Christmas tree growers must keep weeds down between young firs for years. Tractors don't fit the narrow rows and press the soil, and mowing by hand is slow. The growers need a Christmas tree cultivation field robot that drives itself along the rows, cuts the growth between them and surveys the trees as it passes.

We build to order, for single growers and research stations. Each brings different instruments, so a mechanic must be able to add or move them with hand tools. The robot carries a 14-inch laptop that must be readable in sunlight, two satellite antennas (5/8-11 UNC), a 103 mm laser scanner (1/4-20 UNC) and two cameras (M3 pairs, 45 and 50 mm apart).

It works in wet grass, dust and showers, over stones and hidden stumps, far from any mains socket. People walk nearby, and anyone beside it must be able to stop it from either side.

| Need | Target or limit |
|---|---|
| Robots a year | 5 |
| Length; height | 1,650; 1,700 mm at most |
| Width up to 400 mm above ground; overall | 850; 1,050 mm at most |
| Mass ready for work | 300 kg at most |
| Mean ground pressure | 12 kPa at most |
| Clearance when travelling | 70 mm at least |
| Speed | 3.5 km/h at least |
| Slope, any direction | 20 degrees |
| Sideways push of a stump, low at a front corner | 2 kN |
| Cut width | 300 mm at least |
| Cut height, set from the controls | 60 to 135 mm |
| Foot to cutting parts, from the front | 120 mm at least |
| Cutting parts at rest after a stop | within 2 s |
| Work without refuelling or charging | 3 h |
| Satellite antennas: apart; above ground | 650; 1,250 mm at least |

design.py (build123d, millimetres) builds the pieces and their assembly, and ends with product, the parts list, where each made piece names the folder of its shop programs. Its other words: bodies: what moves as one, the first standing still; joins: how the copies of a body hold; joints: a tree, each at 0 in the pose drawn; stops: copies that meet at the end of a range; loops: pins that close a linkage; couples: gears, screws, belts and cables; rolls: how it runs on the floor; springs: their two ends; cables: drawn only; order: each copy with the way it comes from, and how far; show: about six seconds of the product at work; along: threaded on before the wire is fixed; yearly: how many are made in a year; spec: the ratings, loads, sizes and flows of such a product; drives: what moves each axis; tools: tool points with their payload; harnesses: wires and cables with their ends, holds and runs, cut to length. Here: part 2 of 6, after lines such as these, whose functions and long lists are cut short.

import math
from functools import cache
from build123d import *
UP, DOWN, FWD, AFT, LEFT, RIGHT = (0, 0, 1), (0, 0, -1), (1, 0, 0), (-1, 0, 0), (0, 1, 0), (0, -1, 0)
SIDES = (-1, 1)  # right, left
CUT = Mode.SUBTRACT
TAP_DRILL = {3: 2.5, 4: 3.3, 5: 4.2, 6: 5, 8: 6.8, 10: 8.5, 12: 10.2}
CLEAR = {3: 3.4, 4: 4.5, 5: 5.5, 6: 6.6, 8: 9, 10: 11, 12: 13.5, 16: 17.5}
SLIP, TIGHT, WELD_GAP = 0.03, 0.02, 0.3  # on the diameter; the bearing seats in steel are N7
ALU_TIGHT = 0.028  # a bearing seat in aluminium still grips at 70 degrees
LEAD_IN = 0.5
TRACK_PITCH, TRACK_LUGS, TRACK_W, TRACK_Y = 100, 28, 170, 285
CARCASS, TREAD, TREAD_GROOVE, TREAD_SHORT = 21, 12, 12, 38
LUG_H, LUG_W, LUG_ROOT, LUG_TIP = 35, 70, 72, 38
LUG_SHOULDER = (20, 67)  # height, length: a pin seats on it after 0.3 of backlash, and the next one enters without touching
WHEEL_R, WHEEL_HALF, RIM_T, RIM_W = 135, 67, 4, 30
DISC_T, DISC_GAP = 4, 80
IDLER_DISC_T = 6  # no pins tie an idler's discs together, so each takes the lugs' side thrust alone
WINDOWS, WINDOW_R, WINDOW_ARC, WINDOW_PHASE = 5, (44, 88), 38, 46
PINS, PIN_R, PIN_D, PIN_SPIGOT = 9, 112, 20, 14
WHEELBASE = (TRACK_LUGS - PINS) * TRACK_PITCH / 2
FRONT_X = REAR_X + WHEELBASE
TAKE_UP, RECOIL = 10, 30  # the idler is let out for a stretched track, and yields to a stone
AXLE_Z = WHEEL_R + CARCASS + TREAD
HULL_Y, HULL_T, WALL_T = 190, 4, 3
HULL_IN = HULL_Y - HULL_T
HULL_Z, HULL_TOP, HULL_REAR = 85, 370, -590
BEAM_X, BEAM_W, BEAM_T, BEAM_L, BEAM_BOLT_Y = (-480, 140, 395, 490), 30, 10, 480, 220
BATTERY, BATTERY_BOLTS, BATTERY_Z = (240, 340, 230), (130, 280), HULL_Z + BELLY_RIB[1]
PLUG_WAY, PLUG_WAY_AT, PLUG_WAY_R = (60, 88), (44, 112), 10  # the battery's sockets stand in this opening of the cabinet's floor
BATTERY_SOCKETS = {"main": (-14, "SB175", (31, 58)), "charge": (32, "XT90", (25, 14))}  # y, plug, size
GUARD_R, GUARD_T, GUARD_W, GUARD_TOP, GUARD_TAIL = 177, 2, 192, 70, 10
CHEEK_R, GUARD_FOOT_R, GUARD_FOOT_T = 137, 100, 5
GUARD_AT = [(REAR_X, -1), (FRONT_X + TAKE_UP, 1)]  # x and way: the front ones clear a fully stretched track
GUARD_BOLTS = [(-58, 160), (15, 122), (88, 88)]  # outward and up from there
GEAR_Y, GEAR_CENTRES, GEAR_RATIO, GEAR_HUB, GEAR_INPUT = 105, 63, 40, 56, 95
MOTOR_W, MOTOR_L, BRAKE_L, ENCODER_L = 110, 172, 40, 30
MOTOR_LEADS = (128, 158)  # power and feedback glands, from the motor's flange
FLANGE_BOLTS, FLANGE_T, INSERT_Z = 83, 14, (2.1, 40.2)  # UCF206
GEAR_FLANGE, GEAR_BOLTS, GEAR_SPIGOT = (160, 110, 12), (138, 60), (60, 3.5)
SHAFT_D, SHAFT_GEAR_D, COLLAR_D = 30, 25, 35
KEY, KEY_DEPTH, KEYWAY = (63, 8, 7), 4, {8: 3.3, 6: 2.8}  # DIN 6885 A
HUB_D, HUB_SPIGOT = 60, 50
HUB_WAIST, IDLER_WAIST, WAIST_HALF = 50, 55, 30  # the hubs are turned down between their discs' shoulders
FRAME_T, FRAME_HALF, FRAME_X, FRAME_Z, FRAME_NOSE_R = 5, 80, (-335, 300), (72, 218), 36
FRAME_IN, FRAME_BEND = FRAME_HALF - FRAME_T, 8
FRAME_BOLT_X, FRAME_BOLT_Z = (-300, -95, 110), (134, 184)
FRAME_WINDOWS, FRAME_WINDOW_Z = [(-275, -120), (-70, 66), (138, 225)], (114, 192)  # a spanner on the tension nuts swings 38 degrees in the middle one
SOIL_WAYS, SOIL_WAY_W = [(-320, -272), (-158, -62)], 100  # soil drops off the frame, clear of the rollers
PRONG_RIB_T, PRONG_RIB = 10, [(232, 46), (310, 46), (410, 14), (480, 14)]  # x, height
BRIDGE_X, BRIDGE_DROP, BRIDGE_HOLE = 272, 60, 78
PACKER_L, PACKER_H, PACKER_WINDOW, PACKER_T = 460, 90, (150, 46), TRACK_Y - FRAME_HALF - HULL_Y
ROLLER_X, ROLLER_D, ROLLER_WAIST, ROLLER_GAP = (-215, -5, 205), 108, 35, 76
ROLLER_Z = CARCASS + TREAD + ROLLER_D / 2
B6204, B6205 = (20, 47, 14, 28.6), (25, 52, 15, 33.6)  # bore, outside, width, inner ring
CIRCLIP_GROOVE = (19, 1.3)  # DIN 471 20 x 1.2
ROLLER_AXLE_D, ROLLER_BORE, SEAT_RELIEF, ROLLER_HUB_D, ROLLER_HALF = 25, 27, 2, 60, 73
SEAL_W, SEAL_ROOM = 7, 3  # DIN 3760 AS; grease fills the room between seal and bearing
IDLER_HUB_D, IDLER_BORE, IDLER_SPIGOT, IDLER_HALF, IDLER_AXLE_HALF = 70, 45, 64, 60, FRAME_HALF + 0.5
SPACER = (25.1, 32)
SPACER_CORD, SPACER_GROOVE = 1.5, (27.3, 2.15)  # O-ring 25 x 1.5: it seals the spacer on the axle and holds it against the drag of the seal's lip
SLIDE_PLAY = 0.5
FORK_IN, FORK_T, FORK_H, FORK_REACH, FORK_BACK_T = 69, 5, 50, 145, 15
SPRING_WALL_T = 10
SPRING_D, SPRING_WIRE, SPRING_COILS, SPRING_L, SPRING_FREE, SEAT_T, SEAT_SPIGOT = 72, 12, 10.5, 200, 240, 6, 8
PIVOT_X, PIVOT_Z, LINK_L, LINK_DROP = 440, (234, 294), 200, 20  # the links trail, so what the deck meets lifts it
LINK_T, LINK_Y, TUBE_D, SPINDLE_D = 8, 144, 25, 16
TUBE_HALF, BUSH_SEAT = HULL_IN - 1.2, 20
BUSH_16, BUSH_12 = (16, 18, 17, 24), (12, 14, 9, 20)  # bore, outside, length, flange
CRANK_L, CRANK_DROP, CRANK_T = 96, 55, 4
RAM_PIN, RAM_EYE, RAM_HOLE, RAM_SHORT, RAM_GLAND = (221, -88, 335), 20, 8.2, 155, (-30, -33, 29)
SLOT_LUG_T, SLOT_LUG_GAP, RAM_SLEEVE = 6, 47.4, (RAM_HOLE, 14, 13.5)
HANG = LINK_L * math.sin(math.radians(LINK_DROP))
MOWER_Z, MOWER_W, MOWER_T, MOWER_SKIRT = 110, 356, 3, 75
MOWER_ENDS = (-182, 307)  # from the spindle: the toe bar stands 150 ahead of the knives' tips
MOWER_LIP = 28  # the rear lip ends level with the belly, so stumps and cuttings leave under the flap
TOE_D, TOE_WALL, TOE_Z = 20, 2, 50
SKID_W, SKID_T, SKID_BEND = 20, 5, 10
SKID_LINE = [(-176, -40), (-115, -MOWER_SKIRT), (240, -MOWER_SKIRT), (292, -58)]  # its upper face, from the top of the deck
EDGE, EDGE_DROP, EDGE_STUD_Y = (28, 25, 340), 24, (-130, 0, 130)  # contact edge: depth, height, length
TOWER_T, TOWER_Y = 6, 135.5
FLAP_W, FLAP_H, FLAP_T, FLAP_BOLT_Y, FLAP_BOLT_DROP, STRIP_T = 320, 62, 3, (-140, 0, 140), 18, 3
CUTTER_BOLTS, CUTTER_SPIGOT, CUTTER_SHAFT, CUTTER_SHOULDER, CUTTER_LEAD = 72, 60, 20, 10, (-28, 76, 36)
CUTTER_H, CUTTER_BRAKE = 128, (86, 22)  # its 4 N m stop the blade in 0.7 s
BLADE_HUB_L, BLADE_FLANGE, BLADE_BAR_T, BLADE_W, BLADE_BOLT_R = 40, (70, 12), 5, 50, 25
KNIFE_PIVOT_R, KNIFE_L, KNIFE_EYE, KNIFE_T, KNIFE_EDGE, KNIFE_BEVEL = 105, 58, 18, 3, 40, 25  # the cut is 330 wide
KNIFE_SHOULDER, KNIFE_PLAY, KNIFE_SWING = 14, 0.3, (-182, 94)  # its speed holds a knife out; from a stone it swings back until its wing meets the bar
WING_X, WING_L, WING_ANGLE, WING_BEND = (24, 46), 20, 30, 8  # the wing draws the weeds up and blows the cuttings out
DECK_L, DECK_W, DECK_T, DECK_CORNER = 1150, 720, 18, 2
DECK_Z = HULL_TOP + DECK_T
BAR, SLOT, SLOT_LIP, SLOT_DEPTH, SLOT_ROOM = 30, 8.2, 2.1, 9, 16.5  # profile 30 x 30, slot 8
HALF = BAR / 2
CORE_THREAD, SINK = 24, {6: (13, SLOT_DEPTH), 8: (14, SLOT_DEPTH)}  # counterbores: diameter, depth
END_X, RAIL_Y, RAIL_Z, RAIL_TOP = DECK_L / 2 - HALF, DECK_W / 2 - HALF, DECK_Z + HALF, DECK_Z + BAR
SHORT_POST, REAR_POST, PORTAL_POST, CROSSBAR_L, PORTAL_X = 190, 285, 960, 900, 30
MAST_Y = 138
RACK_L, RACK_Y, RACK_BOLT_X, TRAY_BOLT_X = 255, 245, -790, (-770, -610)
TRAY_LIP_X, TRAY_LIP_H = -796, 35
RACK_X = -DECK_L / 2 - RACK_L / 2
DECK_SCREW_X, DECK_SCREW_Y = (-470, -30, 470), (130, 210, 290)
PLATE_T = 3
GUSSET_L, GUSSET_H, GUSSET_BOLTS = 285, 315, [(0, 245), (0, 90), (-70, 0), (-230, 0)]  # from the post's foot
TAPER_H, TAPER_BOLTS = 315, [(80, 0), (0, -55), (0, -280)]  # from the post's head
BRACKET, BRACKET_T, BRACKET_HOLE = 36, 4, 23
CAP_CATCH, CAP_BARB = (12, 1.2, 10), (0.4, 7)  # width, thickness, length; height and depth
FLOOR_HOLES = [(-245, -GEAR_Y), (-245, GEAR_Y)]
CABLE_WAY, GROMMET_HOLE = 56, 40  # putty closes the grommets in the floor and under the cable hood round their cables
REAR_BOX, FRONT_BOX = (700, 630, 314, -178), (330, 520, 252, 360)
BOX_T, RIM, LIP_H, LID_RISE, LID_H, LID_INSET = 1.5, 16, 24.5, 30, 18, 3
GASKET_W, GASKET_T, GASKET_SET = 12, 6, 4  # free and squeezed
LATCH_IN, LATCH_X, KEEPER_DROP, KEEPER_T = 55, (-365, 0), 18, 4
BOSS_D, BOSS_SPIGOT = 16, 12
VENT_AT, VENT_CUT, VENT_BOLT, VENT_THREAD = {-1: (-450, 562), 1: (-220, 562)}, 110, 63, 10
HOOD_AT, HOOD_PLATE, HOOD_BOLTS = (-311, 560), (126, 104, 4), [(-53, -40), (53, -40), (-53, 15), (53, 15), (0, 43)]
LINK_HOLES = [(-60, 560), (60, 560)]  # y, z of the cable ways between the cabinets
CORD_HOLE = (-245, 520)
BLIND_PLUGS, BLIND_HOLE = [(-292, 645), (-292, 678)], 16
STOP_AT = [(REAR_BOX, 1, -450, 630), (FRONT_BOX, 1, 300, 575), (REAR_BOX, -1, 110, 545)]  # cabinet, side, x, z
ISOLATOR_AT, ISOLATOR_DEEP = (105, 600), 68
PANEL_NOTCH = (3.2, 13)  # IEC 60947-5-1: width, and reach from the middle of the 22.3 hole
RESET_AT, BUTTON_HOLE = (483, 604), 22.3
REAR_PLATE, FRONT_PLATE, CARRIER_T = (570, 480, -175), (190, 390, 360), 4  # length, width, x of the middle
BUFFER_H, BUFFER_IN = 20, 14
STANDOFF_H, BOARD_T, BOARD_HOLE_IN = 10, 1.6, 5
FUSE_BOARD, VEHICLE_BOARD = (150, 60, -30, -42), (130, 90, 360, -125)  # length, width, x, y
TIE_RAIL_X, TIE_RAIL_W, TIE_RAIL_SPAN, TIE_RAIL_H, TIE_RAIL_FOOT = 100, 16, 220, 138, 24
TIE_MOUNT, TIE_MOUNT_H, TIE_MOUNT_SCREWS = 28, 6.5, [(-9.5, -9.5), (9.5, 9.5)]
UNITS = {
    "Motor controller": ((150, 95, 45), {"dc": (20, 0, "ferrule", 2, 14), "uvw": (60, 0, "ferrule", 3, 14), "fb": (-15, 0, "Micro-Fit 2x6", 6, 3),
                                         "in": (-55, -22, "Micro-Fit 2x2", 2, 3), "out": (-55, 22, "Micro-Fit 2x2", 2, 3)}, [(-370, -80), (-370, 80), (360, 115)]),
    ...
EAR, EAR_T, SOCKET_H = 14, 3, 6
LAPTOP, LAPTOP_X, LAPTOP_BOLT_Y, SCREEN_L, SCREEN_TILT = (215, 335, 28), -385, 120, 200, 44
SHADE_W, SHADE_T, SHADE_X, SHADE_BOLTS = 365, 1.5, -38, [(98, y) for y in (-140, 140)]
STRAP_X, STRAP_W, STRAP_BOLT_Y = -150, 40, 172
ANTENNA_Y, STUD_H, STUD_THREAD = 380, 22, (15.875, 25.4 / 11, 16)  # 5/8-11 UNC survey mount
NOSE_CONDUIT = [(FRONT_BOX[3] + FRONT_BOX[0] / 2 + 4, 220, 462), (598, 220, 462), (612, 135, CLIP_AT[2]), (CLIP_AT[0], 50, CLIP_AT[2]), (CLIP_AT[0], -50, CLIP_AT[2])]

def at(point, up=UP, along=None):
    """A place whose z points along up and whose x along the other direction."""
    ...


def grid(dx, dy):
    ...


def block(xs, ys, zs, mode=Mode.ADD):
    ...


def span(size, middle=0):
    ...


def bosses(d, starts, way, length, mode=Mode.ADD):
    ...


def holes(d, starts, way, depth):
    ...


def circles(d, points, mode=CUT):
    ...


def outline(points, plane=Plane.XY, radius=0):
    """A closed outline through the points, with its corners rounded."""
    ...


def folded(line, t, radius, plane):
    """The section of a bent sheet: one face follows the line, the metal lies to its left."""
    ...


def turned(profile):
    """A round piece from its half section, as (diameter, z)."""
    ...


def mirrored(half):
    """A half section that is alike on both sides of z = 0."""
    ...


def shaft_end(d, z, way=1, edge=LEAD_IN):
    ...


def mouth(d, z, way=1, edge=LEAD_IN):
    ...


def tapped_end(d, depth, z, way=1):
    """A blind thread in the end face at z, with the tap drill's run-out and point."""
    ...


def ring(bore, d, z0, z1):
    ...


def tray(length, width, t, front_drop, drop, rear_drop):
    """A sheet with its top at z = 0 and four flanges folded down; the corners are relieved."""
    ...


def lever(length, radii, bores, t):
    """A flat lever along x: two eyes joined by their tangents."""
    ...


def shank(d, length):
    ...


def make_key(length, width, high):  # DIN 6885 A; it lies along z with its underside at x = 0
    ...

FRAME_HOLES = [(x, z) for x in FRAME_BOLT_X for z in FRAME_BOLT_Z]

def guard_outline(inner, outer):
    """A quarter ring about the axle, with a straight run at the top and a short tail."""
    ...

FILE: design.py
def make_mudguard_cheek():
    with BuildPart() as cheek:
        extrude(guard_outline(CHEEK_R, GUARD_R), GUARD_T / 2, both=True)
    return cheek.part


def make_mudguard_foot():
    with BuildPart() as foot:
        extrude(guard_outline(GUARD_FOOT_R, GUARD_R), GUARD_FOOT_T / 2, both=True)
        with Locations(*GUARD_BOLTS):
            Hole(6 / 2)
        block((-GUARD_TOP, PIVOT_X - GUARD_AT[1][0] + 15), (0, PIVOT_Z[1] - AXLE_Z + 15), span(GUARD_FOOT_T), CUT)  # clear of the lift's spindle bolt
    return foot.part


TURRET = tuple(size + 2 * GASKET_W for size in PLUG_WAY)
TURRET_WAY = tuple(size + 8 for size in TURRET)
SOCKET_Z = DECK_Z + 8


def make_battery():  # with the robot on stands and its two plugs pulled, it comes out downward on the belly plate
    x, y = PLUG_WAY_AT
    with BuildPart() as pack:
        Box(*BATTERY, align=(Align.CENTER, Align.CENTER, Align.MIN))
        fillet(pack.edges().filter_by(Axis.Z), 10)
        for u in span(BATTERY[0] - 40):  # handles
            block(span(14, u), span(120), (BATTERY[2], BATTERY[2] + 30))
            block(span(14, u), span(96), (BATTERY[2], BATTERY[2] + 22), CUT)
        with BuildSketch():  # the turret that carries the sockets through the deck
            with Locations(PLUG_WAY_AT):
                RectangleRounded(*TURRET, PLUG_WAY_R)
        extrude(amount=DECK_Z - GASKET_SET - BATTERY_Z)
        for v, _, (length, width) in BATTERY_SOCKETS.values():
            block(span(length, x), span(width, y + v), (BATTERY[2], SOCKET_Z - BATTERY_Z))
        holes(8, [(*p, 0) for p in grid(*BATTERY_BOLTS)], UP, 16)
    return pack.part


def make_battery_gasket():  # between the battery's turret and the cabinet's floor
    with BuildPart() as piece:
        with BuildSketch():
            RectangleRounded(*TURRET, PLUG_WAY_R)
            RectangleRounded(*PLUG_WAY, PLUG_WAY_R, mode=CUT)
        extrude(amount=GASKET_T)
    return piece.part


# ---------------------------------------------------------------- track drives
def make_right_gearbox():
    face = GEAR_Y - HULL_IN
    with BuildPart() as case:
        block(span(144), span(102), (-72, 102))
        fillet(case.edges().filter_by(Axis.Y), 16)
        for y in range(-36, 37, 18):  # cooling ribs
            block(span(100), span(9, y), (97, 102), CUT)
        bosses(90, [(0, 0, 0)], RIGHT, -face)
        with BuildSketch(Plane.XZ.offset(-face)):
            RectangleRounded(*GEAR_FLANGE[:2], 12)
        extrude(amount=-GEAR_FLANGE[2])
        with Locations(at((0, face, 0), RIGHT)):  # the spigot centres it in the hull's side
            add(turned([(0, 0), (GEAR_SPIGOT[0], 0), *shaft_end(*GEAR_SPIGOT), (0, GEAR_SPIGOT[1])]))
        bosses(70, [(0, 0, GEAR_CENTRES)], FWD, GEAR_INPUT)
        block((GEAR_INPUT - 12, GEAR_INPUT), span(MOTOR_W), span(MOTOR_W, GEAR_CENTRES))
        holes(104, [(0, 15.1, 0)], RIGHT, 30.2)
        holes(40.1, [(0, 60, 0)], RIGHT, 160)
        holes(25.1, [(GEAR_INPUT, 0, GEAR_CENTRES)], AFT, 155.1)
        holes(10, [(u, face, v) for u, v in grid(FLANGE_BOLTS, FLANGE_BOLTS)], LEFT, GEAR_FLANGE[2])
        holes(8, [(u, face, v) for u, v in grid(*GEAR_BOLTS)], LEFT, GEAR_FLANGE[2])
    return case.part


def make_left_gearbox():
    with BuildPart() as case:
        add(make_right_gearbox())
        mirror(about=Plane.XZ, mode=Mode.REPLACE)
    return case.part


def make_worm_wheel():
    with BuildPart() as wheel:
        add(turned(mirrored([(100, 15), (40, 15), (40, GEAR_HUB), *mouth(SHAFT_GEAR_D, GEAR_HUB)])))
        block((0, SHAFT_GEAR_D / 2 + KEYWAY[KEY[1]]), span(KEY[1]), span(2 * GEAR_HUB), CUT)
    return wheel.part


def make_track_rotor():  # worm, rotor and brake disc on one axis; z = 0 at the motor's flange
    end = MOTOR_L + BRAKE_L + 15
    return turned([(0, -155), (25, -155), (25, 25), (58, 25), (58, MOTOR_L - 25), (25, MOTOR_L - 25), (25, MOTOR_L + 5), (74, MOTOR_L + 5), (74, MOTOR_L + 11), (12, MOTOR_L + 11), (12, end), (0, end)])


def make_track_motor():
    with BuildPart() as motor:
        Box(MOTOR_W, MOTOR_W, MOTOR_L, align=(Align.CENTER, Align.CENTER, Align.MIN))
        chamfer(motor.edges().filter_by(Axis.Z), 14)
        bosses(24, [(0, 0, z) for z in MOTOR_LEADS], LEFT, MOTOR_W / 2 + 10)
        holes(25.1, [(0, 0, 0)], UP, MOTOR_L)
        holes(59, [(0, 0, 24.9)], UP, MOTOR_L - 49.8)
    return motor.part


def make_track_brake():
    return turned([(25.1, 0), (96, 0), (96, BRAKE_L - 2), (92, BRAKE_L), (13, BRAKE_L), (13, 11.2), (78, 11.2), (78, 4.8), (25.1, 4.8)])


def make_track_encoder():
    return turned([(13, 0), (70, 0), (68, ENCODER_L - 3), (62, ENCODER_L), (0, ENCODER_L), (0, 16), (13, 16)])


GEAR_SEAT = GEAR_Y - TRACK_Y  # along the drive shaft, from the middle of the track
INSERT_SEAT = tuple(HULL_Y - TRACK_Y + z for z in INSERT_Z)
KEY_SEATS = [(SHAFT_D / 2 - KEY_DEPTH, 0), (SHAFT_GEAR_D / 2 - KEY_DEPTH, GEAR_SEAT)]  # floor, middle


def make_drive_shaft():
    inner, outer = GEAR_SEAT - GEAR_HUB + 2, DISC_GAP / 2 - 1
    with BuildPart() as shaft:
        add(turned([(0, inner), *shaft_end(SHAFT_GEAR_D - SLIP, inner, -1, 1)[::-1], (SHAFT_GEAR_D - SLIP, GEAR_SEAT + GEAR_HUB), (COLLAR_D, GEAR_SEAT + GEAR_HUB), (COLLAR_D, INSERT_SEAT[0]),
                    (SHAFT_D - SLIP, INSERT_SEAT[0]), *shaft_end(SHAFT_D - SLIP, outer, 1, 1), *tapped_end(12, 28, outer)]))
        with Locations(*[(floor, 0, z) for floor, z in KEY_SEATS]):
            add(make_key(*KEY), mode=CUT)
    return shaft.part


# ---------------------------------------------------------------- wheels and tracks
def wheel_disc(bore, pin_hole=None, t=DISC_T):
    with BuildPart() as disc:
        with BuildSketch(mode=Mode.PRIVATE) as window:
            Circle(WINDOW_R[1])
            Circle(WINDOW_R[0], mode=CUT)
            Polygon((0, 0), *[(WHEEL_R, s * WHEEL_R * math.tan(math.radians(WINDOW_ARC / 2))) for s in SIDES], align=None, mode=Mode.INTERSECT)
            fillet(window.vertices(), 3)
        with BuildSketch():
            Circle(WHEEL_R - RIM_T - WELD_GAP / 2)
            with PolarLocations(0, WINDOWS, WINDOW_PHASE):
                add(window.sketch, mode=CUT)
            circles(bore, [(0, 0)])
            if pin_hole:
                with PolarLocations(PIN_R, PINS):
                    Circle(pin_hole / 2, mode=CUT)
        extrude(amount=t / 2, both=True)
    return disc.part


def make_sprocket_outer_disc():
    return wheel_disc(CLEAR[12], CLEAR[8])


def make_sprocket_inner_disc():
    return wheel_disc(HUB_SPIGOT + WELD_GAP, PIN_SPIGOT + WELD_GAP)


def make_idler_disc():
    return wheel_disc(IDLER_SPIGOT + WELD_GAP, t=IDLER_DISC_T)


def make_wheel_rim():
    return ring(2 * (WHEEL_R - RIM_T), 2 * WHEEL_R, -RIM_W, 0)


def make_sprocket_hub():
    z = DISC_GAP / 2
    with BuildPart() as hub:
        add(turned([*mouth(SHAFT_D, INSERT_SEAT[1], -1)[::-1], *shaft_end(HUB_SPIGOT, INSERT_SEAT[1], -1)[::-1], (HUB_SPIGOT, -z), (HUB_D, -z),
                    *mirrored([(HUB_D, -WAIST_HALF), (HUB_WAIST, -WAIST_HALF)]), *shaft_end(HUB_D, z), *mouth(SHAFT_D, z)]))
        block((0, SHAFT_D / 2 + KEYWAY[KEY[1]]), span(KEY[1]), (INSERT_SEAT[1], z), CUT)
    return hub.part


def make_drive_pin():
    z = DISC_GAP / 2
    return turned([(0, -z - DISC_T), *shaft_end(PIN_SPIGOT, -z - DISC_T, -1)[::-1], (PIN_SPIGOT, -z), (PIN_D, -z), *shaft_end(PIN_D, z), *tapped_end(8, 18, z)])


def on_track(run):
    """The place on the track's inner face at that run from the rear: its x points outward."""
    wrap = PINS * TRACK_PITCH / 2
    lap, run = divmod(run % (TRACK_LUGS * TRACK_PITCH) + wrap / 2, wrap + WHEELBASE)
    turn = 270 - 180 * min(run, wrap) / wrap
    return Rot(0, 0, 180 * lap) * Pos(max(run - wrap, 0) - WHEELBASE / 2, 0) * Rot(0, 0, turn) * Pos(WHEEL_R, 0)


def make_track():
    runs = [k * TRACK_PITCH for k in range(TRACK_LUGS)]
    flank = [(LUG_H, LUG_TIP), LUG_SHOULDER, (0, LUG_ROOT)]
    with BuildPart() as track:
        for side in SIDES:  # the two rows of tread blocks are staggered
            with BuildSketch():
                SlotCenterToCenter(WHEELBASE, 2 * AXLE_Z)
                SlotCenterToCenter(WHEELBASE, 2 * WHEEL_R, mode=CUT)
                with Locations(*[on_track(run + side * TRACK_PITCH / 4 + step) for run in runs for step in span(TREAD_SHORT)]):
                    Polygon((CARCASS, -TREAD_GROOVE / 3), (CARCASS + 2 * TREAD, -TREAD_GROOVE), (CARCASS + 2 * TREAD, TREAD_GROOVE), (CARCASS, TREAD_GROOVE / 3), align=None, mode=CUT)
            extrude(amount=side * TRACK_W / 2)
        with BuildSketch():
            with Locations(*[on_track(run) for run in runs]):
                Polygon(*[(-h, -length / 2) for h, length in flank], (3, 0), *[(-h, length / 2) for h, length in flank[::-1]], align=None)
        extrude(amount=LUG_W / 2, both=True)
    return track.part


def make_track_frame():
    nose = FRONT_X + TAKE_UP
    with BuildPart() as frame:
        extrude(folded([(FRAME_HALF, FRAME_Z[0]), (FRAME_HALF, FRAME_Z[1]), (-FRAME_HALF, FRAME_Z[1]), (-FRAME_HALF, FRAME_Z[0])], FRAME_T, FRAME_BEND, Plane.YZ), DECK_L / 2, both=True)
        with BuildSketch(Plane.XZ):
            Polygon((FRAME_X[0], FRAME_Z[0]), (FRAME_X[1] - 40, FRAME_Z[0]), (FRAME_X[1] + 60, AXLE_Z - FRAME_NOSE_R), (nose, AXLE_Z - FRAME_NOSE_R), (nose, AXLE_Z + FRAME_NOSE_R),
                    (FRAME_X[1], AXLE_Z + FRAME_NOSE_R), (FRAME_X[1], HULL_TOP), (FRAME_X[0], HULL_TOP), align=None)
            circles(2 * FRAME_NOSE_R, [(nose, AXLE_Z)], Mode.ADD)
            with Locations((FRONT_X + (TAKE_UP - RECOIL) / 2, AXLE_Z)):
                SlotCenterToCenter(TAKE_UP + RECOIL - SLIDE_PLAY, B6205[0] + SLIDE_PLAY, mode=CUT)
            with Locations(*[(x, FRAME_Z[0]) for x in ROLLER_X]):  # a roller drops out once its bolts are slackened
                SlotCenterToCenter(2 * (ROLLER_Z - FRAME_Z[0]), 10 + SLIDE_PLAY, rotation=90, mode=CUT)
            for start, stop in FRAME_WINDOWS:
                with Locations((start, FRAME_WINDOW_Z[0])):
                    RectangleRounded(stop - start, FRAME_WINDOW_Z[1] - FRAME_WINDOW_Z[0], 8, align=Align.MIN, mode=CUT)
            circles(CLEAR[12], FRAME_HOLES)  # in both legs, so that one frame serves either side
        extrude(amount=FRAME_HALF, both=True, mode=Mode.INTERSECT)
        with BuildSketch(Plane.XY.offset(FRAME_Z[1])):
            for start, stop in SOIL_WAYS:
                with Locations(((start + stop) / 2, 0)):
                    RectangleRounded(stop - start, SOIL_WAY_W, 12)
        extrude(amount=-FRAME_T, mode=CUT)
    return frame.part


def make_prong_rib():
    top = AXLE_Z + FRAME_NOSE_R - 1
    with BuildPart() as rib:
        extrude(outline([(PRONG_RIB[0][0], top), *[(x, top - high) for x, high in PRONG_RIB], (PRONG_RIB[-1][0], top)], radius=3), PRONG_RIB_T / 2, both=True)
    return rib.part


def frame_wall(drop, hole, t):
    """A wall across the track frame, about the tension rod."""
    top = FRAME_Z[1] - FRAME_T - AXLE_Z
    with BuildPart() as wall:
        with BuildSketch() as blank:
            Polygon((-FRAME_IN, -drop), (FRAME_IN, -drop), (FRAME_IN, top), (-FRAME_IN, top), align=None)
            chamfer(blank.vertices().group_by(Axis.Y)[-1], 2 * FRAME_T)
            circles(hole, [(0, 0)])
        extrude(amount=t / 2, both=True)
    return wall.part


def make_spring_wall():
    return frame_wall(SPRING_D / 2, CLEAR[16], SPRING_WALL_T)


def make_frame_bridge():
    return frame_wall(BRIDGE_DROP, BRIDGE_HOLE, FRAME_T)


def make_frame_packer():  # it spreads the frame's load over the hull's side, to both bulkheads
    pitch, apart = FRAME_BOLT_X[1] - FRAME_BOLT_X[0], FRAME_BOLT_Z[1] - FRAME_BOLT_Z[0]
    with BuildPart() as packer:
        with BuildSketch():
            RectangleRounded(PACKER_L, PACKER_H, 8)
            with GridLocations(pitch, apart, 3, 2):
                Circle(CLEAR[12] / 2, mode=CUT)
            with GridLocations(pitch, 0, 2, 1):
                RectangleRounded(*PACKER_WINDOW, 12, mode=CUT)
        extrude(amount=PACKER_T / 2, both=True)
    return packer.part


ROLLER_CLIP, IDLER_FACE = (half - SEAL_W - SEAL_ROOM for half in (ROLLER_HALF, IDLER_HALF))  # the bearings' outer faces
ROLLER_SEAT = ROLLER_CLIP - B6204[2]
IDLER_SEAT = IDLER_FACE - B6205[2]
SPACER_L = FORK_IN - IDLER_FACE - SLIDE_PLAY / 2


def make_roller():
    seat = B6204[1] - ALU_TIGHT
    return turned(mirrored([(ROLLER_WAIST, ROLLER_GAP / 2), (ROLLER_D, ROLLER_GAP / 2), *shaft_end(ROLLER_D, WHEEL_HALF, 1, 2), (ROLLER_HUB_D, WHEEL_HALF), *shaft_end(ROLLER_HUB_D, ROLLER_HALF),
                            *mouth(seat, ROLLER_HALF), (seat, ROLLER_SEAT), (41, ROLLER_SEAT), (41, ROLLER_SEAT - SEAT_RELIEF), (ROLLER_BORE, ROLLER_SEAT - SEAT_RELIEF)]))


def make_roller_axle():
    d, groove = B6204[0] - SLIP / 3, ROLLER_CLIP + CIRCLIP_GROOVE[1]
    return turned(mirrored([(ROLLER_AXLE_D, ROLLER_SEAT), (d, ROLLER_SEAT), (d, ROLLER_CLIP), (CIRCLIP_GROOVE[0], ROLLER_CLIP), (CIRCLIP_GROOVE[0], groove), (d, groove), *shaft_end(d, FRAME_IN), *tapped_end(10, 20, FRAME_IN)]))


def make_idler_hub(stock=0):  # its seats are ground once the discs are welded on
    seat = B6205[1] - TIGHT - stock
    return turned(mirrored([(IDLER_WAIST, WAIST_HALF), (IDLER_HUB_D, WAIST_HALF), (IDLER_HUB_D, DISC_GAP / 2), (IDLER_SPIGOT, DISC_GAP / 2), *shaft_end(IDLER_SPIGOT, IDLER_HALF),
                            *mouth(seat, IDLER_HALF, edge=LEAD_IN + stock / 2), (seat, IDLER_SEAT), (IDLER_BORE, IDLER_SEAT)]))


def make_idler_axle():  # its shallow lead-ins pass the O-rings
    d = B6205[0] - SLIP / 3
    return turned(mirrored([(d, IDLER_AXLE_HALF - 2 * LEAD_IN), (d - 2 * LEAD_IN, IDLER_AXLE_HALF), *tapped_end(12, 25, IDLER_AXLE_HALF)]))


def spacer(length, groove=()):
    bore, d = SPACER
    return turned([*mouth(bore, 0, -1)[::-1], *shaft_end(d, 0, -1)[::-1], *shaft_end(d, length), *mouth(bore, length), *groove])


def make_idler_sleeve():  # between the bearings
    return spacer(2 * IDLER_SEAT)


def make_idler_spacer():  # between bearing and fork; the seal runs on it
    d, width = SPACER_GROOVE
    near, far = span(width, SPACER_L / 2)
    return spacer(SPACER_L, [(SPACER[0], far), (d, far), (d, near), (SPACER[0], near)])


def make_spacer_o_ring():
    with BuildPart() as o_ring:
        Torus((B6205[0] + SPACER_CORD) / 2, SPACER_CORD / 2)
    return o_ring.part


def make_fork_leg():
    with BuildPart() as leg:
        with BuildSketch():
            Rectangle(FORK_REACH + FORK_BACK_T, FORK_H, align=(Align.MAX, Align.CENTER))
            Circle(FORK_H / 2)
            circles(B6205[0], [(0, 0)])
        extrude(amount=FORK_T / 2, both=True)
    return leg.part


def make_fork_back():
    with BuildPart() as back:
        Box(2 * FORK_IN, FORK_H, FORK_BACK_T)
        Hole(CLEAR[16] / 2)
    return back.part


def make_spring_seat():
    spigot = SPRING_D - 2 * SPRING_WIRE - 1
    return turned([(16.5, 0), *shaft_end(SPRING_D - 4, 0, -1)[::-1], (SPRING_D - 4, SEAT_T), (spigot, SEAT_T), *shaft_end(spigot, SEAT_T + SEAT_SPIGOT, 1, 1), (16.5, SEAT_T + SEAT_SPIGOT)])


def make_tension_spring():
    return ring(SPRING_D - 2 * SPRING_WIRE, SPRING_D, 0, SPRING_L)


# ---------------------------------------------------------------- mower and lift
def make_lift_spindle():
    return turned(mirrored([*shaft_end(SPINDLE_D, HULL_IN), *tapped_end(10, 20, HULL_IN)]))


def make_lift_tube():
    return turned(mirrored([*shaft_end(TUBE_D, TUBE_HALF), *mouth(BUSH_16[1], TUBE_HALF), (BUSH_16[1], TUBE_HALF - BUSH_SEAT), (SPINDLE_D + 1, TUBE_HALF - BUSH_SEAT)]))


def make_lift_link():
    return lever(LINK_L, (19, 14), (TUBE_D + WELD_GAP, BUSH_12[1]), LINK_T)


def make_lift_crank():
    return lever(CRANK_L, (19, 10), (TUBE_D + WELD_GAP, RAM_HOLE + 0.2), CRANK_T)


TOE_X = MOWER_ENDS[1] - MOWER_T / 2


def make_mower_deck():  # the spindle is the origin
    (rear, front), (first, *_, last) = MOWER_ENDS, SKID_LINE
    with BuildPart() as deck:
        add(Pos((rear + front) / 2, 0) * tray(front - rear, MOWER_W, MOWER_T, MOWER_Z - TOE_Z - TOE_D / 2, MOWER_SKIRT, MOWER_LIP))
        with BuildSketch(Plane.XZ) as ramps:  # the skirts follow the skids and cradle the toe bar
            Polygon((rear, -MOWER_Z), (TOE_X, -MOWER_Z), (TOE_X, last[1]), *SKID_LINE[::-1], (rear, first[1]), align=None)
            fillet([v for v in ramps.vertices() if abs(v.Y + MOWER_SKIRT) < 1], SKID_BEND)
            circles(TOE_D, [(TOE_X, TOE_Z - MOWER_Z)], Mode.ADD)
        extrude(amount=MOWER_W, both=True, mode=CUT)
        holes(CUTTER_SPIGOT + 0.4, [(0, 0, 0)], DOWN, MOWER_T)
        holes(CLEAR[8], [(*p, 0) for p in grid(CUTTER_BOLTS, CUTTER_BOLTS)], DOWN, MOWER_T)
        holes(CLEAR[6], [(rear, y, -FLAP_BOLT_DROP) for y in FLAP_BOLT_Y], FWD, MOWER_T)
        holes(CLEAR[5], [(front, y, -EDGE_DROP) for y in EDGE_STUD_Y], AFT, MOWER_T)
    return deck.part


def make_toe_bar():
    return ring(TOE_D - 2 * TOE_WALL, TOE_D, *span(MOWER_W))


def make_skid():
    with BuildPart() as skid:
        extrude(folded(SKID_LINE[::-1], SKID_T, SKID_BEND, Plane.XZ), SKID_W / 2, both=True)
    return skid.part


def make_contact_edge():  # its rail lies on the deck's front wall at z = 0
    depth, high, length = EDGE
    with BuildPart() as edge:
        block(span(length), span(high), (0, depth))
        fillet(edge.edges().filter_by(Axis.X).group_by(Axis.Z)[-1], 11)
        for y in span(high):  # where the rubber clips into its rail
            block(span(length), span(2, y), (9, 10.5), CUT)
        block((0, 16), (0, high / 2 + 8), (1, 9))  # cable outlet
        bosses(5, [(x, 0, 0) for x in EDGE_STUD_Y], DOWN, 12)
    return edge.part


def make_mower_tower():
    eyes = [(0, z - HANG - MOWER_Z) for z in PIVOT_Z]
    with BuildPart() as tower:
        with BuildSketch() as blank:
            Polygon((-40, 0), (120, 0), (16, eyes[1][1] + 18), (-16, eyes[1][1] + 18), align=None)
            fillet(blank.vertices().group_by(Axis.Y)[-1], 14)
            circles(10.2, eyes)
        extrude(amount=TOWER_T / 2, both=True)
    return tower.part


def make_stone_flap():
    with BuildPart() as flap:
        with BuildSketch():
            with Locations((0, 10)):
                Rectangle(FLAP_W, FLAP_H, align=(Align.CENTER, Align.MAX))
            with Locations((0, 10 - FLAP_H)), GridLocations(FLAP_W / 7, 0, 6, 1):
                SlotOverall(FLAP_H + 16, 3, rotation=90, mode=CUT)
            circles(CLEAR[6], [(y, 0) for y in FLAP_BOLT_Y])
        extrude(amount=FLAP_T)
    return flap.part


def make_flap_strip():
    with BuildPart() as strip:
        with BuildSketch():
            RectangleRounded(FLAP_W, 20, 3)
            circles(CLEAR[6], [(y, 0) for y in FLAP_BOLT_Y])
        extrude(amount=STRIP_T)
    return strip.part


def make_cutter_motor():
    with BuildPart() as motor:
        add(turned([(25.1, -2.5), (CUTTER_SPIGOT, -2.5), (CUTTER_SPIGOT, 0), (124, 0), (124, CUTTER_H - 10), (108, CUTTER_H), (0, CUTTER_H), (0, 120.1), (25.1, 120.1), (25.1, 100.1), (71, 100.1), (71, 24.9), (25.1, 24.9)]))
        with Locations((0, 0, 66)), PolarLocations(62, 18, 10):  # cooling ribs
            Box(12, 9, 84, mode=CUT)
        block(span(2 * CUTTER_LEAD[0]), (48, CUTTER_LEAD[1] + 16), span(44, CUTTER_LEAD[2]))  # terminal box
        holes(8, [(*p, 0) for p in grid(CUTTER_BOLTS, CUTTER_BOLTS)], UP, 16)
    return motor.part


def make_cutter_brake():
    d, high = CUTTER_BRAKE
    return turned([(0, 0), (d, 0), *shaft_end(d, high, 1, 3), (0, high)])


CUTTER_KEY, CUTTER_KEY_AT = (28, 6, 6), (CUTTER_SHAFT / 2 - 3.5, 0, -CUTTER_SHOULDER - 18)
CUTTER_END = 1 - CUTTER_SHOULDER - BLADE_HUB_L - BLADE_BAR_T


def make_cutter_rotor():
    with BuildPart() as rotor:
        add(turned([*tapped_end(10, 22, CUTTER_END, -1)[::-1], *shaft_end(CUTTER_SHAFT - SLIP, CUTTER_END, -1)[::-1], (CUTTER_SHAFT - SLIP, -CUTTER_SHOULDER), (25, -CUTTER_SHOULDER),
                    (25, 25), (70, 25), (70, 100), (25, 100), (25, 120), (0, 120)]))
        with Locations(CUTTER_KEY_AT):
            add(make_key(*CUTTER_KEY), mode=CUT)
    return rotor.part


def make_blade_hub():
    with BuildPart() as hub:
        add(turned([*mouth(CUTTER_SHAFT, 0, -1)[::-1], *shaft_end(BLADE_FLANGE[0], 0, -1)[::-1], BLADE_FLANGE, (34, BLADE_FLANGE[1]), *shaft_end(34, BLADE_HUB_L), *mouth(CUTTER_SHAFT, BLADE_HUB_L)]))
        block((0, CUTTER_SHAFT / 2 + KEYWAY[CUTTER_KEY[1]]), span(CUTTER_KEY[1]), (0, BLADE_HUB_L), CUT)
        holes(8, [(s * BLADE_BOLT_R, 0, 0) for s in SIDES], UP, BLADE_FLANGE[1])
    return hub.part


def make_blade_bar():  # the motor's shaft centres it; with a pair of knives matched by weight it is balanced to 60 g mm
    with BuildPart() as bar:
        with BuildSketch():
            SlotCenterToCenter(2 * KNIFE_PIVOT_R, 2 * KNIFE_EYE)
            Circle(36)
            circles(CUTTER_SHAFT, [(0, 0)])
            circles(CLEAR[8], [(s * BLADE_BOLT_R, 0) for s in SIDES])
            circles(10.2, [(s * KNIFE_PIVOT_R, 0) for s in SIDES])
        extrude(amount=-BLADE_BAR_T)
    return bar.part


def make_knife():  # its pivot is the origin; the edge stands ahead of the shank, so that the bevel runs out at both ends
    bevel = KNIFE_T / math.tan(math.radians(KNIFE_BEVEL))
    lead, start, fold = -BLADE_W / 2, KNIFE_L - KNIFE_EDGE, KNIFE_EYE + 6
    wing = Vector(fold, 0) + Vector(WING_L, 0).rotate(Axis.Z, WING_ANGLE)
    with BuildPart() as knife:
        with BuildSketch():
            add(outline([(0, KNIFE_EYE), (KNIFE_L, KNIFE_EYE), (KNIFE_L, lead), (start, lead), (start - 7, -KNIFE_EYE), (0, -KNIFE_EYE)]))
            Circle(KNIFE_EYE)
            circles(KNIFE_SHOULDER + KNIFE_PLAY, [(0, 0)])
        extrude(amount=KNIFE_T)
        extrude(folded([(0, 0), (fold, 0), (wing.X, wing.Y)], KNIFE_T, WING_BEND, Plane.YZ.offset(WING_X[0])), WING_X[1] - WING_X[0], dir=FWD)
        extrude(outline([(lead, 0), (lead, KNIFE_T), (lead + bevel, KNIFE_T)], Plane.YZ), KNIFE_L, mode=CUT)
    return knife.part


def make_lift_actuator():  # the rear pin is the origin, the rod points along z
    with BuildPart() as housing:
        with BuildSketch(Plane.XY.offset(14)):
            with Locations((-19, 0)):
                SlotCenterToCenter(38, 44)
        extrude(amount=30)
        block(span(RAM_EYE), span(RAM_EYE), (0, 14))
        bosses(RAM_EYE, [(0, -RAM_EYE / 2, 0)], LEFT, RAM_EYE)
        bosses(33, [(0, 0, 44)], UP, 94)
        bosses(34, [(-38, 0, 44)], UP, 58)
        bosses(10, [RAM_GLAND], LEFT, 15)  # cable gland
        holes(RAM_HOLE, [(0, -RAM_EYE, 0)], LEFT, 2 * RAM_EYE)
        holes(RAM_EYE + 0.2, [(0, 0, 44)], UP, RAM_SHORT)
    return housing.part


def make_float_sleeve():  # it keeps the actuator's eye midway between the lugs
    bore, d, length = RAM_SLEEVE
    return turned([(bore, 0), *shaft_end(d, 0, -1)[::-1], *shaft_end(d, length), (bore, length)])


def make_lift_rod():  # its eye is the origin
    with BuildPart() as rod:
        add(turned([(0, 44 - RAM_SHORT), (RAM_EYE, 44 - RAM_SHORT), *shaft_end(RAM_EYE, 10, 1, 2), (0, 10)]))
        holes(RAM_HOLE, [(0, -RAM_EYE, 0)], LEFT, 2 * RAM_EYE)
    return rod.part


# ---------------------------------------------------------------- deck and profile frame
DECK_SCREWS = [(x, s * RAIL_Y) for s in SIDES for x in DECK_SCREW_X] + [p for y in DECK_SCREW_Y for p in grid(2 * END_X, 2 * y)]
BEAM_BOLTS = [(x, s * BEAM_BOLT_Y) for x in BEAM_X for s in SIDES]


def make_deck():
    with BuildPart() as deck:
        with BuildSketch():
            RectangleRounded(DECK_L, DECK_W, DECK_CORNER)
            circles(CLEAR[6], DECK_SCREWS)
            circles(CLEAR[8], BEAM_BOLTS)
            circles(CABLE_WAY, FLOOR_HOLES)
            with Locations(PLUG_WAY_AT):
                RectangleRounded(*TURRET_WAY, PLUG_WAY_R, mode=CUT)
        extrude(amount=DECK_T)
    return deck.part


@cache
def profile_section():
    floor, under = HALF - SLOT_DEPTH, HALF - SLOT_LIP
    flank = [(floor, 3.85), (under - 2.5, SLOT_ROOM / 2), (under, SLOT_ROOM / 2), (under, SLOT / 2), (BAR, SLOT / 2)]
    with BuildSketch() as section:
        RectangleRounded(BAR, BAR, 2)
        with PolarLocations(0, 4):
            Polygon(*[(x, -y) for x, y in flank], *flank[::-1], align=None, mode=CUT)
        circles(TAP_DRILL[8], [(0, 0)])
        circles(3.4, grid(23.4, 23.4))
    return section.sketch


def post(length):
    """A profile along z from 0, with its core tapped M8 at both ends."""
    with BuildPart() as piece:
        extrude(profile_section(), length)
        holes(8, [(0, 0, 0)], UP, CORE_THREAD)
        holes(8, [(0, 0, length)], DOWN, CORE_THREAD)
    return piece.part


def sunk(d, side, *spots):
    """Counterbored screw holes at these z, from one side of x: (thread, point on the face, way in)."""
    return [(d, (side * HALF, 0, z), (-side, 0, 0)) for z in spots]


RAIL_SCREWS = {
    "Side rail": sunk(8, -1, PORTAL_X),
    "End rail": sunk(8, -1, -RAIL_Y, RAIL_Y),
    "Rack rail": sunk(8, -1, -RAIL_Y, RAIL_Y) + [(8, (0, HALF, s * RACK_Y), RIGHT) for s in SIDES],
    "Mast rail": sunk(8, 1, -RAIL_Y, RAIL_Y) + sunk(8, -1, -MAST_Y, MAST_Y),
    "Crossbar": sunk(8, 1, -RAIL_Y, RAIL_Y) + sunk(8, -1, -ANTENNA_Y, ANTENNA_Y),
    "Sensor bar": sunk(6, 1, -MAST_Y, MAST_Y),
    "Rack fence": sunk(6, 1, RACK_BOLT_X - RACK_X - HALF, -END_X - RACK_X - HALF),
}


def rail(length, screws):
    """A profile along z, about its middle."""
    with BuildPart() as piece:
        extrude(profile_section(), length / 2, both=True)
        for d, point, way in screws:
            holes(CLEAR[d], [point], way, BAR)
            holes(SINK[d][0], [point], way, SINK[d][1])
    return piece.part


def make_side_rail():
    return rail(DECK_L - 2 * BAR, RAIL_SCREWS["Side rail"])


def make_end_rail():
    return rail(DECK_W, RAIL_SCREWS["End rail"])


def make_rack_rail():
    return rail(DECK_W, RAIL_SCREWS["Rack rail"])


def make_mast_rail():
    return rail(DECK_W, RAIL_SCREWS["Mast rail"])


def make_crossbar():
    return rail(CROSSBAR_L, RAIL_SCREWS["Crossbar"])


def make_sensor_bar():
    return rail(2 * MAST_Y + BAR, RAIL_SCREWS["Sensor bar"])


def make_rack_fence():
    return rail(RACK_L + BAR, RAIL_SCREWS["Rack fence"])


def make_short_post():
    return post(SHORT_POST)


def make_rear_post():
    return post(REAR_POST)


def make_portal_post():
    return post(PORTAL_POST)


def make_rack_arm():
    return post(RACK_L)


def make_rack_tray():  # its lip, at x = 0, keeps the generator from sliding off
    length = -DECK_L / 2 - 2 - TRAY_LIP_X
    with BuildPart() as plate:
        extrude(folded([(-PLATE_T, TRAY_LIP_H), (-PLATE_T, -PLATE_T), (length, -PLATE_T)], PLATE_T, PLATE_T, Plane.XZ), RACK_Y - HALF - 3, both=True)
        block((3 * PLATE_T, length), span(2 * RACK_Y + BAR), (-PLATE_T, 0))
        holes(CLEAR[6], [(x - TRAY_LIP_X, s * RACK_Y, 0) for x in TRAY_BOLT_X for s in SIDES], DOWN, PLATE_T)
    return plate.part


def make_gusset():  # the origin is where the axes of post and side rail meet
    with BuildPart() as plate:
        with BuildSketch():
            add(outline([(-GUSSET_L, 2 - HALF), (HALF, 2 - HALF), (HALF, GUSSET_H), (2 - HALF, GUSSET_H)], radius=3))
            add(outline([(-165, 45), (-35, 45), (-35, 202)], radius=6), mode=CUT)
            circles(CLEAR[6], GUSSET_BOLTS)
        extrude(amount=PLATE_T / 2, both=True)
    return plate.part


def make_taper_plate():  # the origin is where the axes of post and crossbar meet
    reach = CROSSBAR_L / 2 - RAIL_Y
    with BuildPart() as plate:
        with BuildSketch():
            add(outline([(-HALF, HALF), (reach, HALF), (reach, -HALF), (HALF, -TAPER_H), (-HALF, -TAPER_H)], radius=2))
            circles(CLEAR[6], TAPER_BOLTS)
        extrude(amount=PLATE_T / 2, both=True)
    return plate.part


BRACKET_MOUTH, BRACKET_GAP = at(((BRACKET + BRACKET_T) / 2, 0, (BRACKET + BRACKET_T) / 2), (1, 0, 1), LEFT), 22


def make_corner_bracket():  # its legs run along x and z
    with BuildPart() as bracket:
        extrude(outline([(0, 0), (BRACKET, 0), (BRACKET, BRACKET_T), (BRACKET_T, BRACKET), (0, BRACKET)], Plane.XZ), 14, both=True)
        block((BRACKET_T, BRACKET), span(BRACKET_GAP), (BRACKET_T, BRACKET), CUT)
        holes(CLEAR[6], [(BRACKET_HOLE, 0, 0)], UP, BRACKET_T)
        holes(CLEAR[6], [(0, 0, BRACKET_HOLE)], FWD, BRACKET_T)
        with Locations(BRACKET_MOUTH):  # grooves for the cap
            block(span(BRACKET_GAP + 3 * CAP_BARB[0]), span(CAP_CATCH[0] + 1), (-CAP_CATCH[2], -CAP_BARB[1]), CUT)
    return bracket.part


def make_bracket_cap():  # it snaps in between the bracket's webs
    (width, t, length), (high, deep), x = CAP_CATCH, CAP_BARB, BRACKET_GAP / 2
    with BuildPart() as cap:
        extrude(outline([(x - t, 0), (x, 0), (x, -deep), (x + high, -deep), (x, -length), (x - t, -length)], Plane.XZ), width / 2, both=True)
        mirror(about=Plane.YZ)
        block(span(28), span(math.sqrt(2) * (BRACKET - BRACKET_T)), (0, 1.5))
    return BRACKET_MOUTH * cap.part


# ---------------------------------------------------------------- cabinets
def buffer_spots(plate):
    return [(plate[2] + x, y) for x, y in grid(plate[0] - 2 * BUFFER_IN, plate[1] - 2 * BUFFER_IN)]


def board_spots(board):
    return [(board[2] + x, board[3] + y) for x, y in grid(board[0] - 2 * BOARD_HOLE_IN, board[1] - 2 * BOARD_HOLE_IN)]


def ear_spots(name):
    (length, width, _), _, _ = UNITS[name]
    return grid(length + EAR, width - 24) if length > 145 else [(x, 0) for x in span(length + EAR)]

UNIT_SCREWS = [(x + u, y + v) for name in UNITS for x, y in UNITS[name][2] for u, v in ear_spots(name)] + [(TIE_RAIL_X, y) for y in span(TIE_RAIL_SPAN + TIE_RAIL_FOOT + 8)]
REAR_LATCHES = [(x, s * (REAR_BOX[1] / 2 - LATCH_IN)) for s in SIDES for x in LATCH_X]
FRONT_LATCHES = [(x, 0) for x in span(FRONT_BOX[0] - 2 * LATCH_IN, FRONT_BOX[3])]


def within(points, length, middle):
    """Those of the points that lie over a cabinet or plate, from its middle."""
    return [(x - middle, y) for x, y in points if abs(x - middle) < length / 2]


def tub(box):
    """Floor and both side walls of a cabinet, with the gutter and its sealing lip."""
    length, width, high, middle = box
    wall = [(width / 2, 0), (width / 2, high), (width / 2 - RIM, high), (width / 2 - RIM, high + LIP_H)]
    with BuildPart() as piece:
        extrude(folded([(-y, z) for y, z in wall[::-1]] + wall, BOX_T, BOX_T, Plane.YZ), length / 2, both=True)
        for s in SIDES:
            block((s * (length / 2 - RIM), s * length), span(width - 2 * RIM + 2 * BOX_T + 1), (high - 2 * BOX_T, high + LIP_H), CUT)
        holes(CLEAR[8], [(*p, 0) for p in within(BEAM_BOLTS, length, middle)], UP, BOX_T)
        for side, *spot in [stop[1:] for stop in STOP_AT if stop[0] == box]:
            holes(BUTTON_HOLE, [on_wall(box, side, *spot)], (0, -side, 0), BOX_T)
    return piece.part


def on_wall(box, side, x, z):
    return x - box[3], side * box[1] / 2, z - DECK_Z


def make_rear_tub():
    with BuildPart() as piece:
        add(tub(REAR_BOX))
        holes(GROMMET_HOLE, [(x - REAR_BOX[3], y, 0) for x, y in FLOOR_HOLES], UP, BOX_T)
        with BuildSketch():
            with Locations((PLUG_WAY_AT[0] - REAR_BOX[3], PLUG_WAY_AT[1])):
                RectangleRounded(*PLUG_WAY, PLUG_WAY_R)
        extrude(amount=BOX_T, mode=CUT)
        for side, spot in VENT_AT.items():
            x, y, z = on_wall(REAR_BOX, side, *spot)
            block(span(VENT_CUT, x), span(4 * BOX_T, y), span(VENT_CUT, z), CUT)
            holes(CLEAR[4], [(x, y, z + s * VENT_BOLT) for s in SIDES], (0, -side, 0), BOX_T)
        holes(GROMMET_HOLE, [on_wall(REAR_BOX, -1, *HOOD_AT)], LEFT, BOX_T)
        holes(CLEAR[6], [on_wall(REAR_BOX, -1, HOOD_AT[0] + u, HOOD_AT[1] + v) for u, v in HOOD_BOLTS], LEFT, BOX_T)
        holes(BUTTON_HOLE, [on_wall(REAR_BOX, 1, *ISOLATOR_AT)], RIGHT, BOX_T)
        x, y, z = on_wall(REAR_BOX, 1, *ISOLATOR_AT)
        block(span(PANEL_NOTCH[0], x), span(4 * BOX_T, y), (z, z + PANEL_NOTCH[1]), CUT)
    return piece.part


def make_front_tub():
    with BuildPart() as piece:
        add(tub(FRONT_BOX))
        holes(BUTTON_HOLE, [on_wall(FRONT_BOX, -1, *RESET_AT)], LEFT, BOX_T)
    return piece.part


def end_wall(box, openings):
    """An end of a cabinet, its outer face at x = 0 and looking along +x. openings: (diameter, [(y, z)])."""
    _, width, high, _ = box
    with BuildPart() as piece:
        extrude(folded([(0, BOX_T), (0, high), (-RIM, high), (-RIM, high + LIP_H)], BOX_T, BOX_T, Plane.XZ), width / 2 - BOX_T, both=True)
        fillet(piece.edges().filter_by(Axis.X).group_by(Axis.Z)[0], BOX_T)
        for s in SIDES:
            block((-2 * RIM, 0), (s * (width / 2 - RIM - BOX_T), s * width), (high - 2 * BOX_T - 1, high + LIP_H), CUT)
        for d, spots in openings:
            holes(d, [(0, y, z - DECK_Z) for y, z in spots], AFT, BOX_T)
    return piece.part


def make_rear_cabinet_back():
    return end_wall(REAR_BOX, [(16.2, [(-CORD_HOLE[0], CORD_HOLE[1])])])  # M16 cord gland


def make_rear_cabinet_front():
    return end_wall(REAR_BOX, [(GROMMET_HOLE, LINK_HOLES), (BLIND_HOLE, BLIND_PLUGS)])


def make_front_cabinet_back():
    return end_wall(FRONT_BOX, [(GROMMET_HOLE, LINK_HOLES)])


def make_front_cabinet_front():
    return end_wall(FRONT_BOX, [(40.5, [NOSE_CONDUIT[0][1:]])])  # M40 conduit gland


def lid(box, latches):
    with BuildPart() as piece:
        add(tray(box[0] - 2 * LID_INSET, box[1] - 2 * LID_INSET, BOX_T, LID_H, LID_H, LID_H))
        holes(CLEAR[8], [(x - box[3], y, 0) for x, y in latches], DOWN, BOX_T)
    return piece.part


LAPTOP_SCREWS = [(LAPTOP_X, s * LAPTOP_BOLT_Y) for s in SIDES]
SHADE_SCREWS = [(SHADE_X + x, y) for x, y in SHADE_BOLTS] + [(SHADE_X + STRAP_X, s * STRAP_BOLT_Y) for s in SIDES]


def make_rear_lid():
    with BuildPart() as piece:
        add(lid(REAR_BOX, REAR_LATCHES))
        holes(CLEAR[5], [(x - REAR_BOX[3], y, 0) for x, y in LAPTOP_SCREWS + SHADE_SCREWS], DOWN, BOX_T)
    return piece.part


def make_front_lid():
    return lid(FRONT_BOX, FRONT_LATCHES)


def gasket(box):
    length, width = (size - 2 * RIM - BOX_T for size in box[:2])
    with BuildPart() as piece:
        with BuildSketch():
            RectangleRounded(length + GASKET_W, width + GASKET_W, 6)
            RectangleRounded(length - GASKET_W, width - GASKET_W, 3, mode=CUT)
        extrude(amount=-GASKET_T)
    return piece.part


def make_rear_gasket():
    return gasket(REAR_BOX)


def make_front_gasket():
    return gasket(FRONT_BOX)


def make_latch_keeper():  # it reaches along +x to the lip
    reach = LATCH_IN - RIM - BOX_T
    with BuildPart() as keeper:
        with BuildSketch():
            Polygon((0, 13), (0, -13), (reach, -25), (reach, 25), align=None)
            Circle(13)
            circles(BOSS_SPIGOT + WELD_GAP, [(0, 0)])
        extrude(amount=KEEPER_T / 2, both=True)
    return keeper.part


def make_latch_boss():  # the lid seats on it with its gasket squeezed
    top = KEEPER_DROP - KEEPER_T / 2 - BOX_T
    return turned([(8, -KEEPER_T), *shaft_end(BOSS_SPIGOT, -KEEPER_T, -1)[::-1], (BOSS_SPIGOT, 0), (BOSS_D, 0), *shaft_end(BOSS_D, top), (8, top)])


def make_lid_latch():
    with BuildPart() as latch:
        add(turned(shank(8, 16) + [(38, 0), (38, 8), (35, 10), (0, 10)]))
        block(span(3), span(18), (6, 10), CUT)
    return latch.part


def carrier_plate(plate, board):
    length, width, middle = plate
    with BuildPart() as piece:
        with BuildSketch():
            RectangleRounded(length, width, 8)
            circles(CLEAR[6], within(buffer_spots(plate), length, middle))
            circles(4, within(UNIT_SCREWS, length, middle))
            circles(3, within(board_spots(board), length, middle))
            for spot in within(FLOOR_HOLES, length, middle):
                circles(CABLE_WAY, [spot])
            for spot in within([PLUG_WAY_AT], length, middle):
                with Locations(spot):
                    RectangleRounded(*PLUG_WAY, PLUG_WAY_R, mode=CUT)
        extrude(amount=-CARRIER_T)
    return piece.part


def make_rear_plate():
    return carrier_plate(REAR_PLATE, FUSE_BOARD)


def make_front_plate():
    return carrier_plate(FRONT_PLATE, VEHICLE_BOARD)


def bare_board(board):
    with BuildPart() as piece:
        with BuildSketch():
            Rectangle(*board[:2])
            circles(3.2, [(x - board[2], y - board[3]) for x, y in board_spots(board)])
        extrude(amount=BOARD_T)
    return piece.part


def make_fuse_board():
    return bare_board(FUSE_BOARD)


def make_vehicle_board():
    return bare_board(VEHICLE_BOARD)


def make_tie_rail():  # the cables between the cabinets are tied to it
    y = TIE_RAIL_SPAN / 2
    half = [(y, TIE_RAIL_H - PLATE_T), (y, 0), (y + TIE_RAIL_FOOT, 0)]
    with BuildPart() as bridge:
        extrude(folded([(-u, z) for u, z in half[::-1]] + half, PLATE_T, PLATE_T, Plane.YZ), TIE_RAIL_W / 2, both=True)
        holes(CLEAR[4], [(0, v, 0) for _, v in UNIT_SCREWS[-2:]], UP, PLATE_T)
        holes(6, [(0, v, TIE_RAIL_H) for middle, _ in LINK_HOLES for v in span(16, middle)], DOWN, PLATE_T)
    return bridge.part


def make_tie_mount():
    with BuildPart() as mount:
        block(span(TIE_MOUNT), span(TIE_MOUNT), (0, 2))
        block(span(11), span(11), (2, TIE_MOUNT_H))
        block(span(11), span(5.5), (2, 4.5), CUT)
        block(span(5.5), span(11), (2, 4.5), CUT)
        holes(CLEAR[4], [(*p, 0) for p in TIE_MOUNT_SCREWS], UP, 2)
    return mount.part


def make_buffer():
    return turned([(6, 0), (25, 0), (25, 2), (22, BUFFER_H / 2), (25, BUFFER_H - 2), (25, BUFFER_H), (6, BUFFER_H), (6, BUFFER_H - 7), (0, BUFFER_H - 7), (0, 10), (6, 10)])


def make_unit(name):
    (length, width, high), sockets, _ = UNITS[name]
    with BuildPart() as unit:
        Box(length, width, high, align=(Align.CENTER, Align.CENTER, Align.MIN))
        fillet(unit.edges().filter_by(Axis.Z), 4)
        if length > 135:  # cooling ribs
            with Locations(*[(0, s * width / 2, z) for s in SIDES for z in range(10, high - 5, 8)]):
                Box(length - 16, 10, 4, mode=CUT)
        with BuildSketch():
            RectangleRounded(length + 2 * EAR, width - 10, 3)
            circles(CLEAR[4], ear_spots(name))
        extrude(amount=EAR_T)
        for x, y, _, poles, pitch in sockets.values():
            block(span(16, x), span(poles * pitch + 4, y), (high, high + SOCKET_H))
    return unit.part
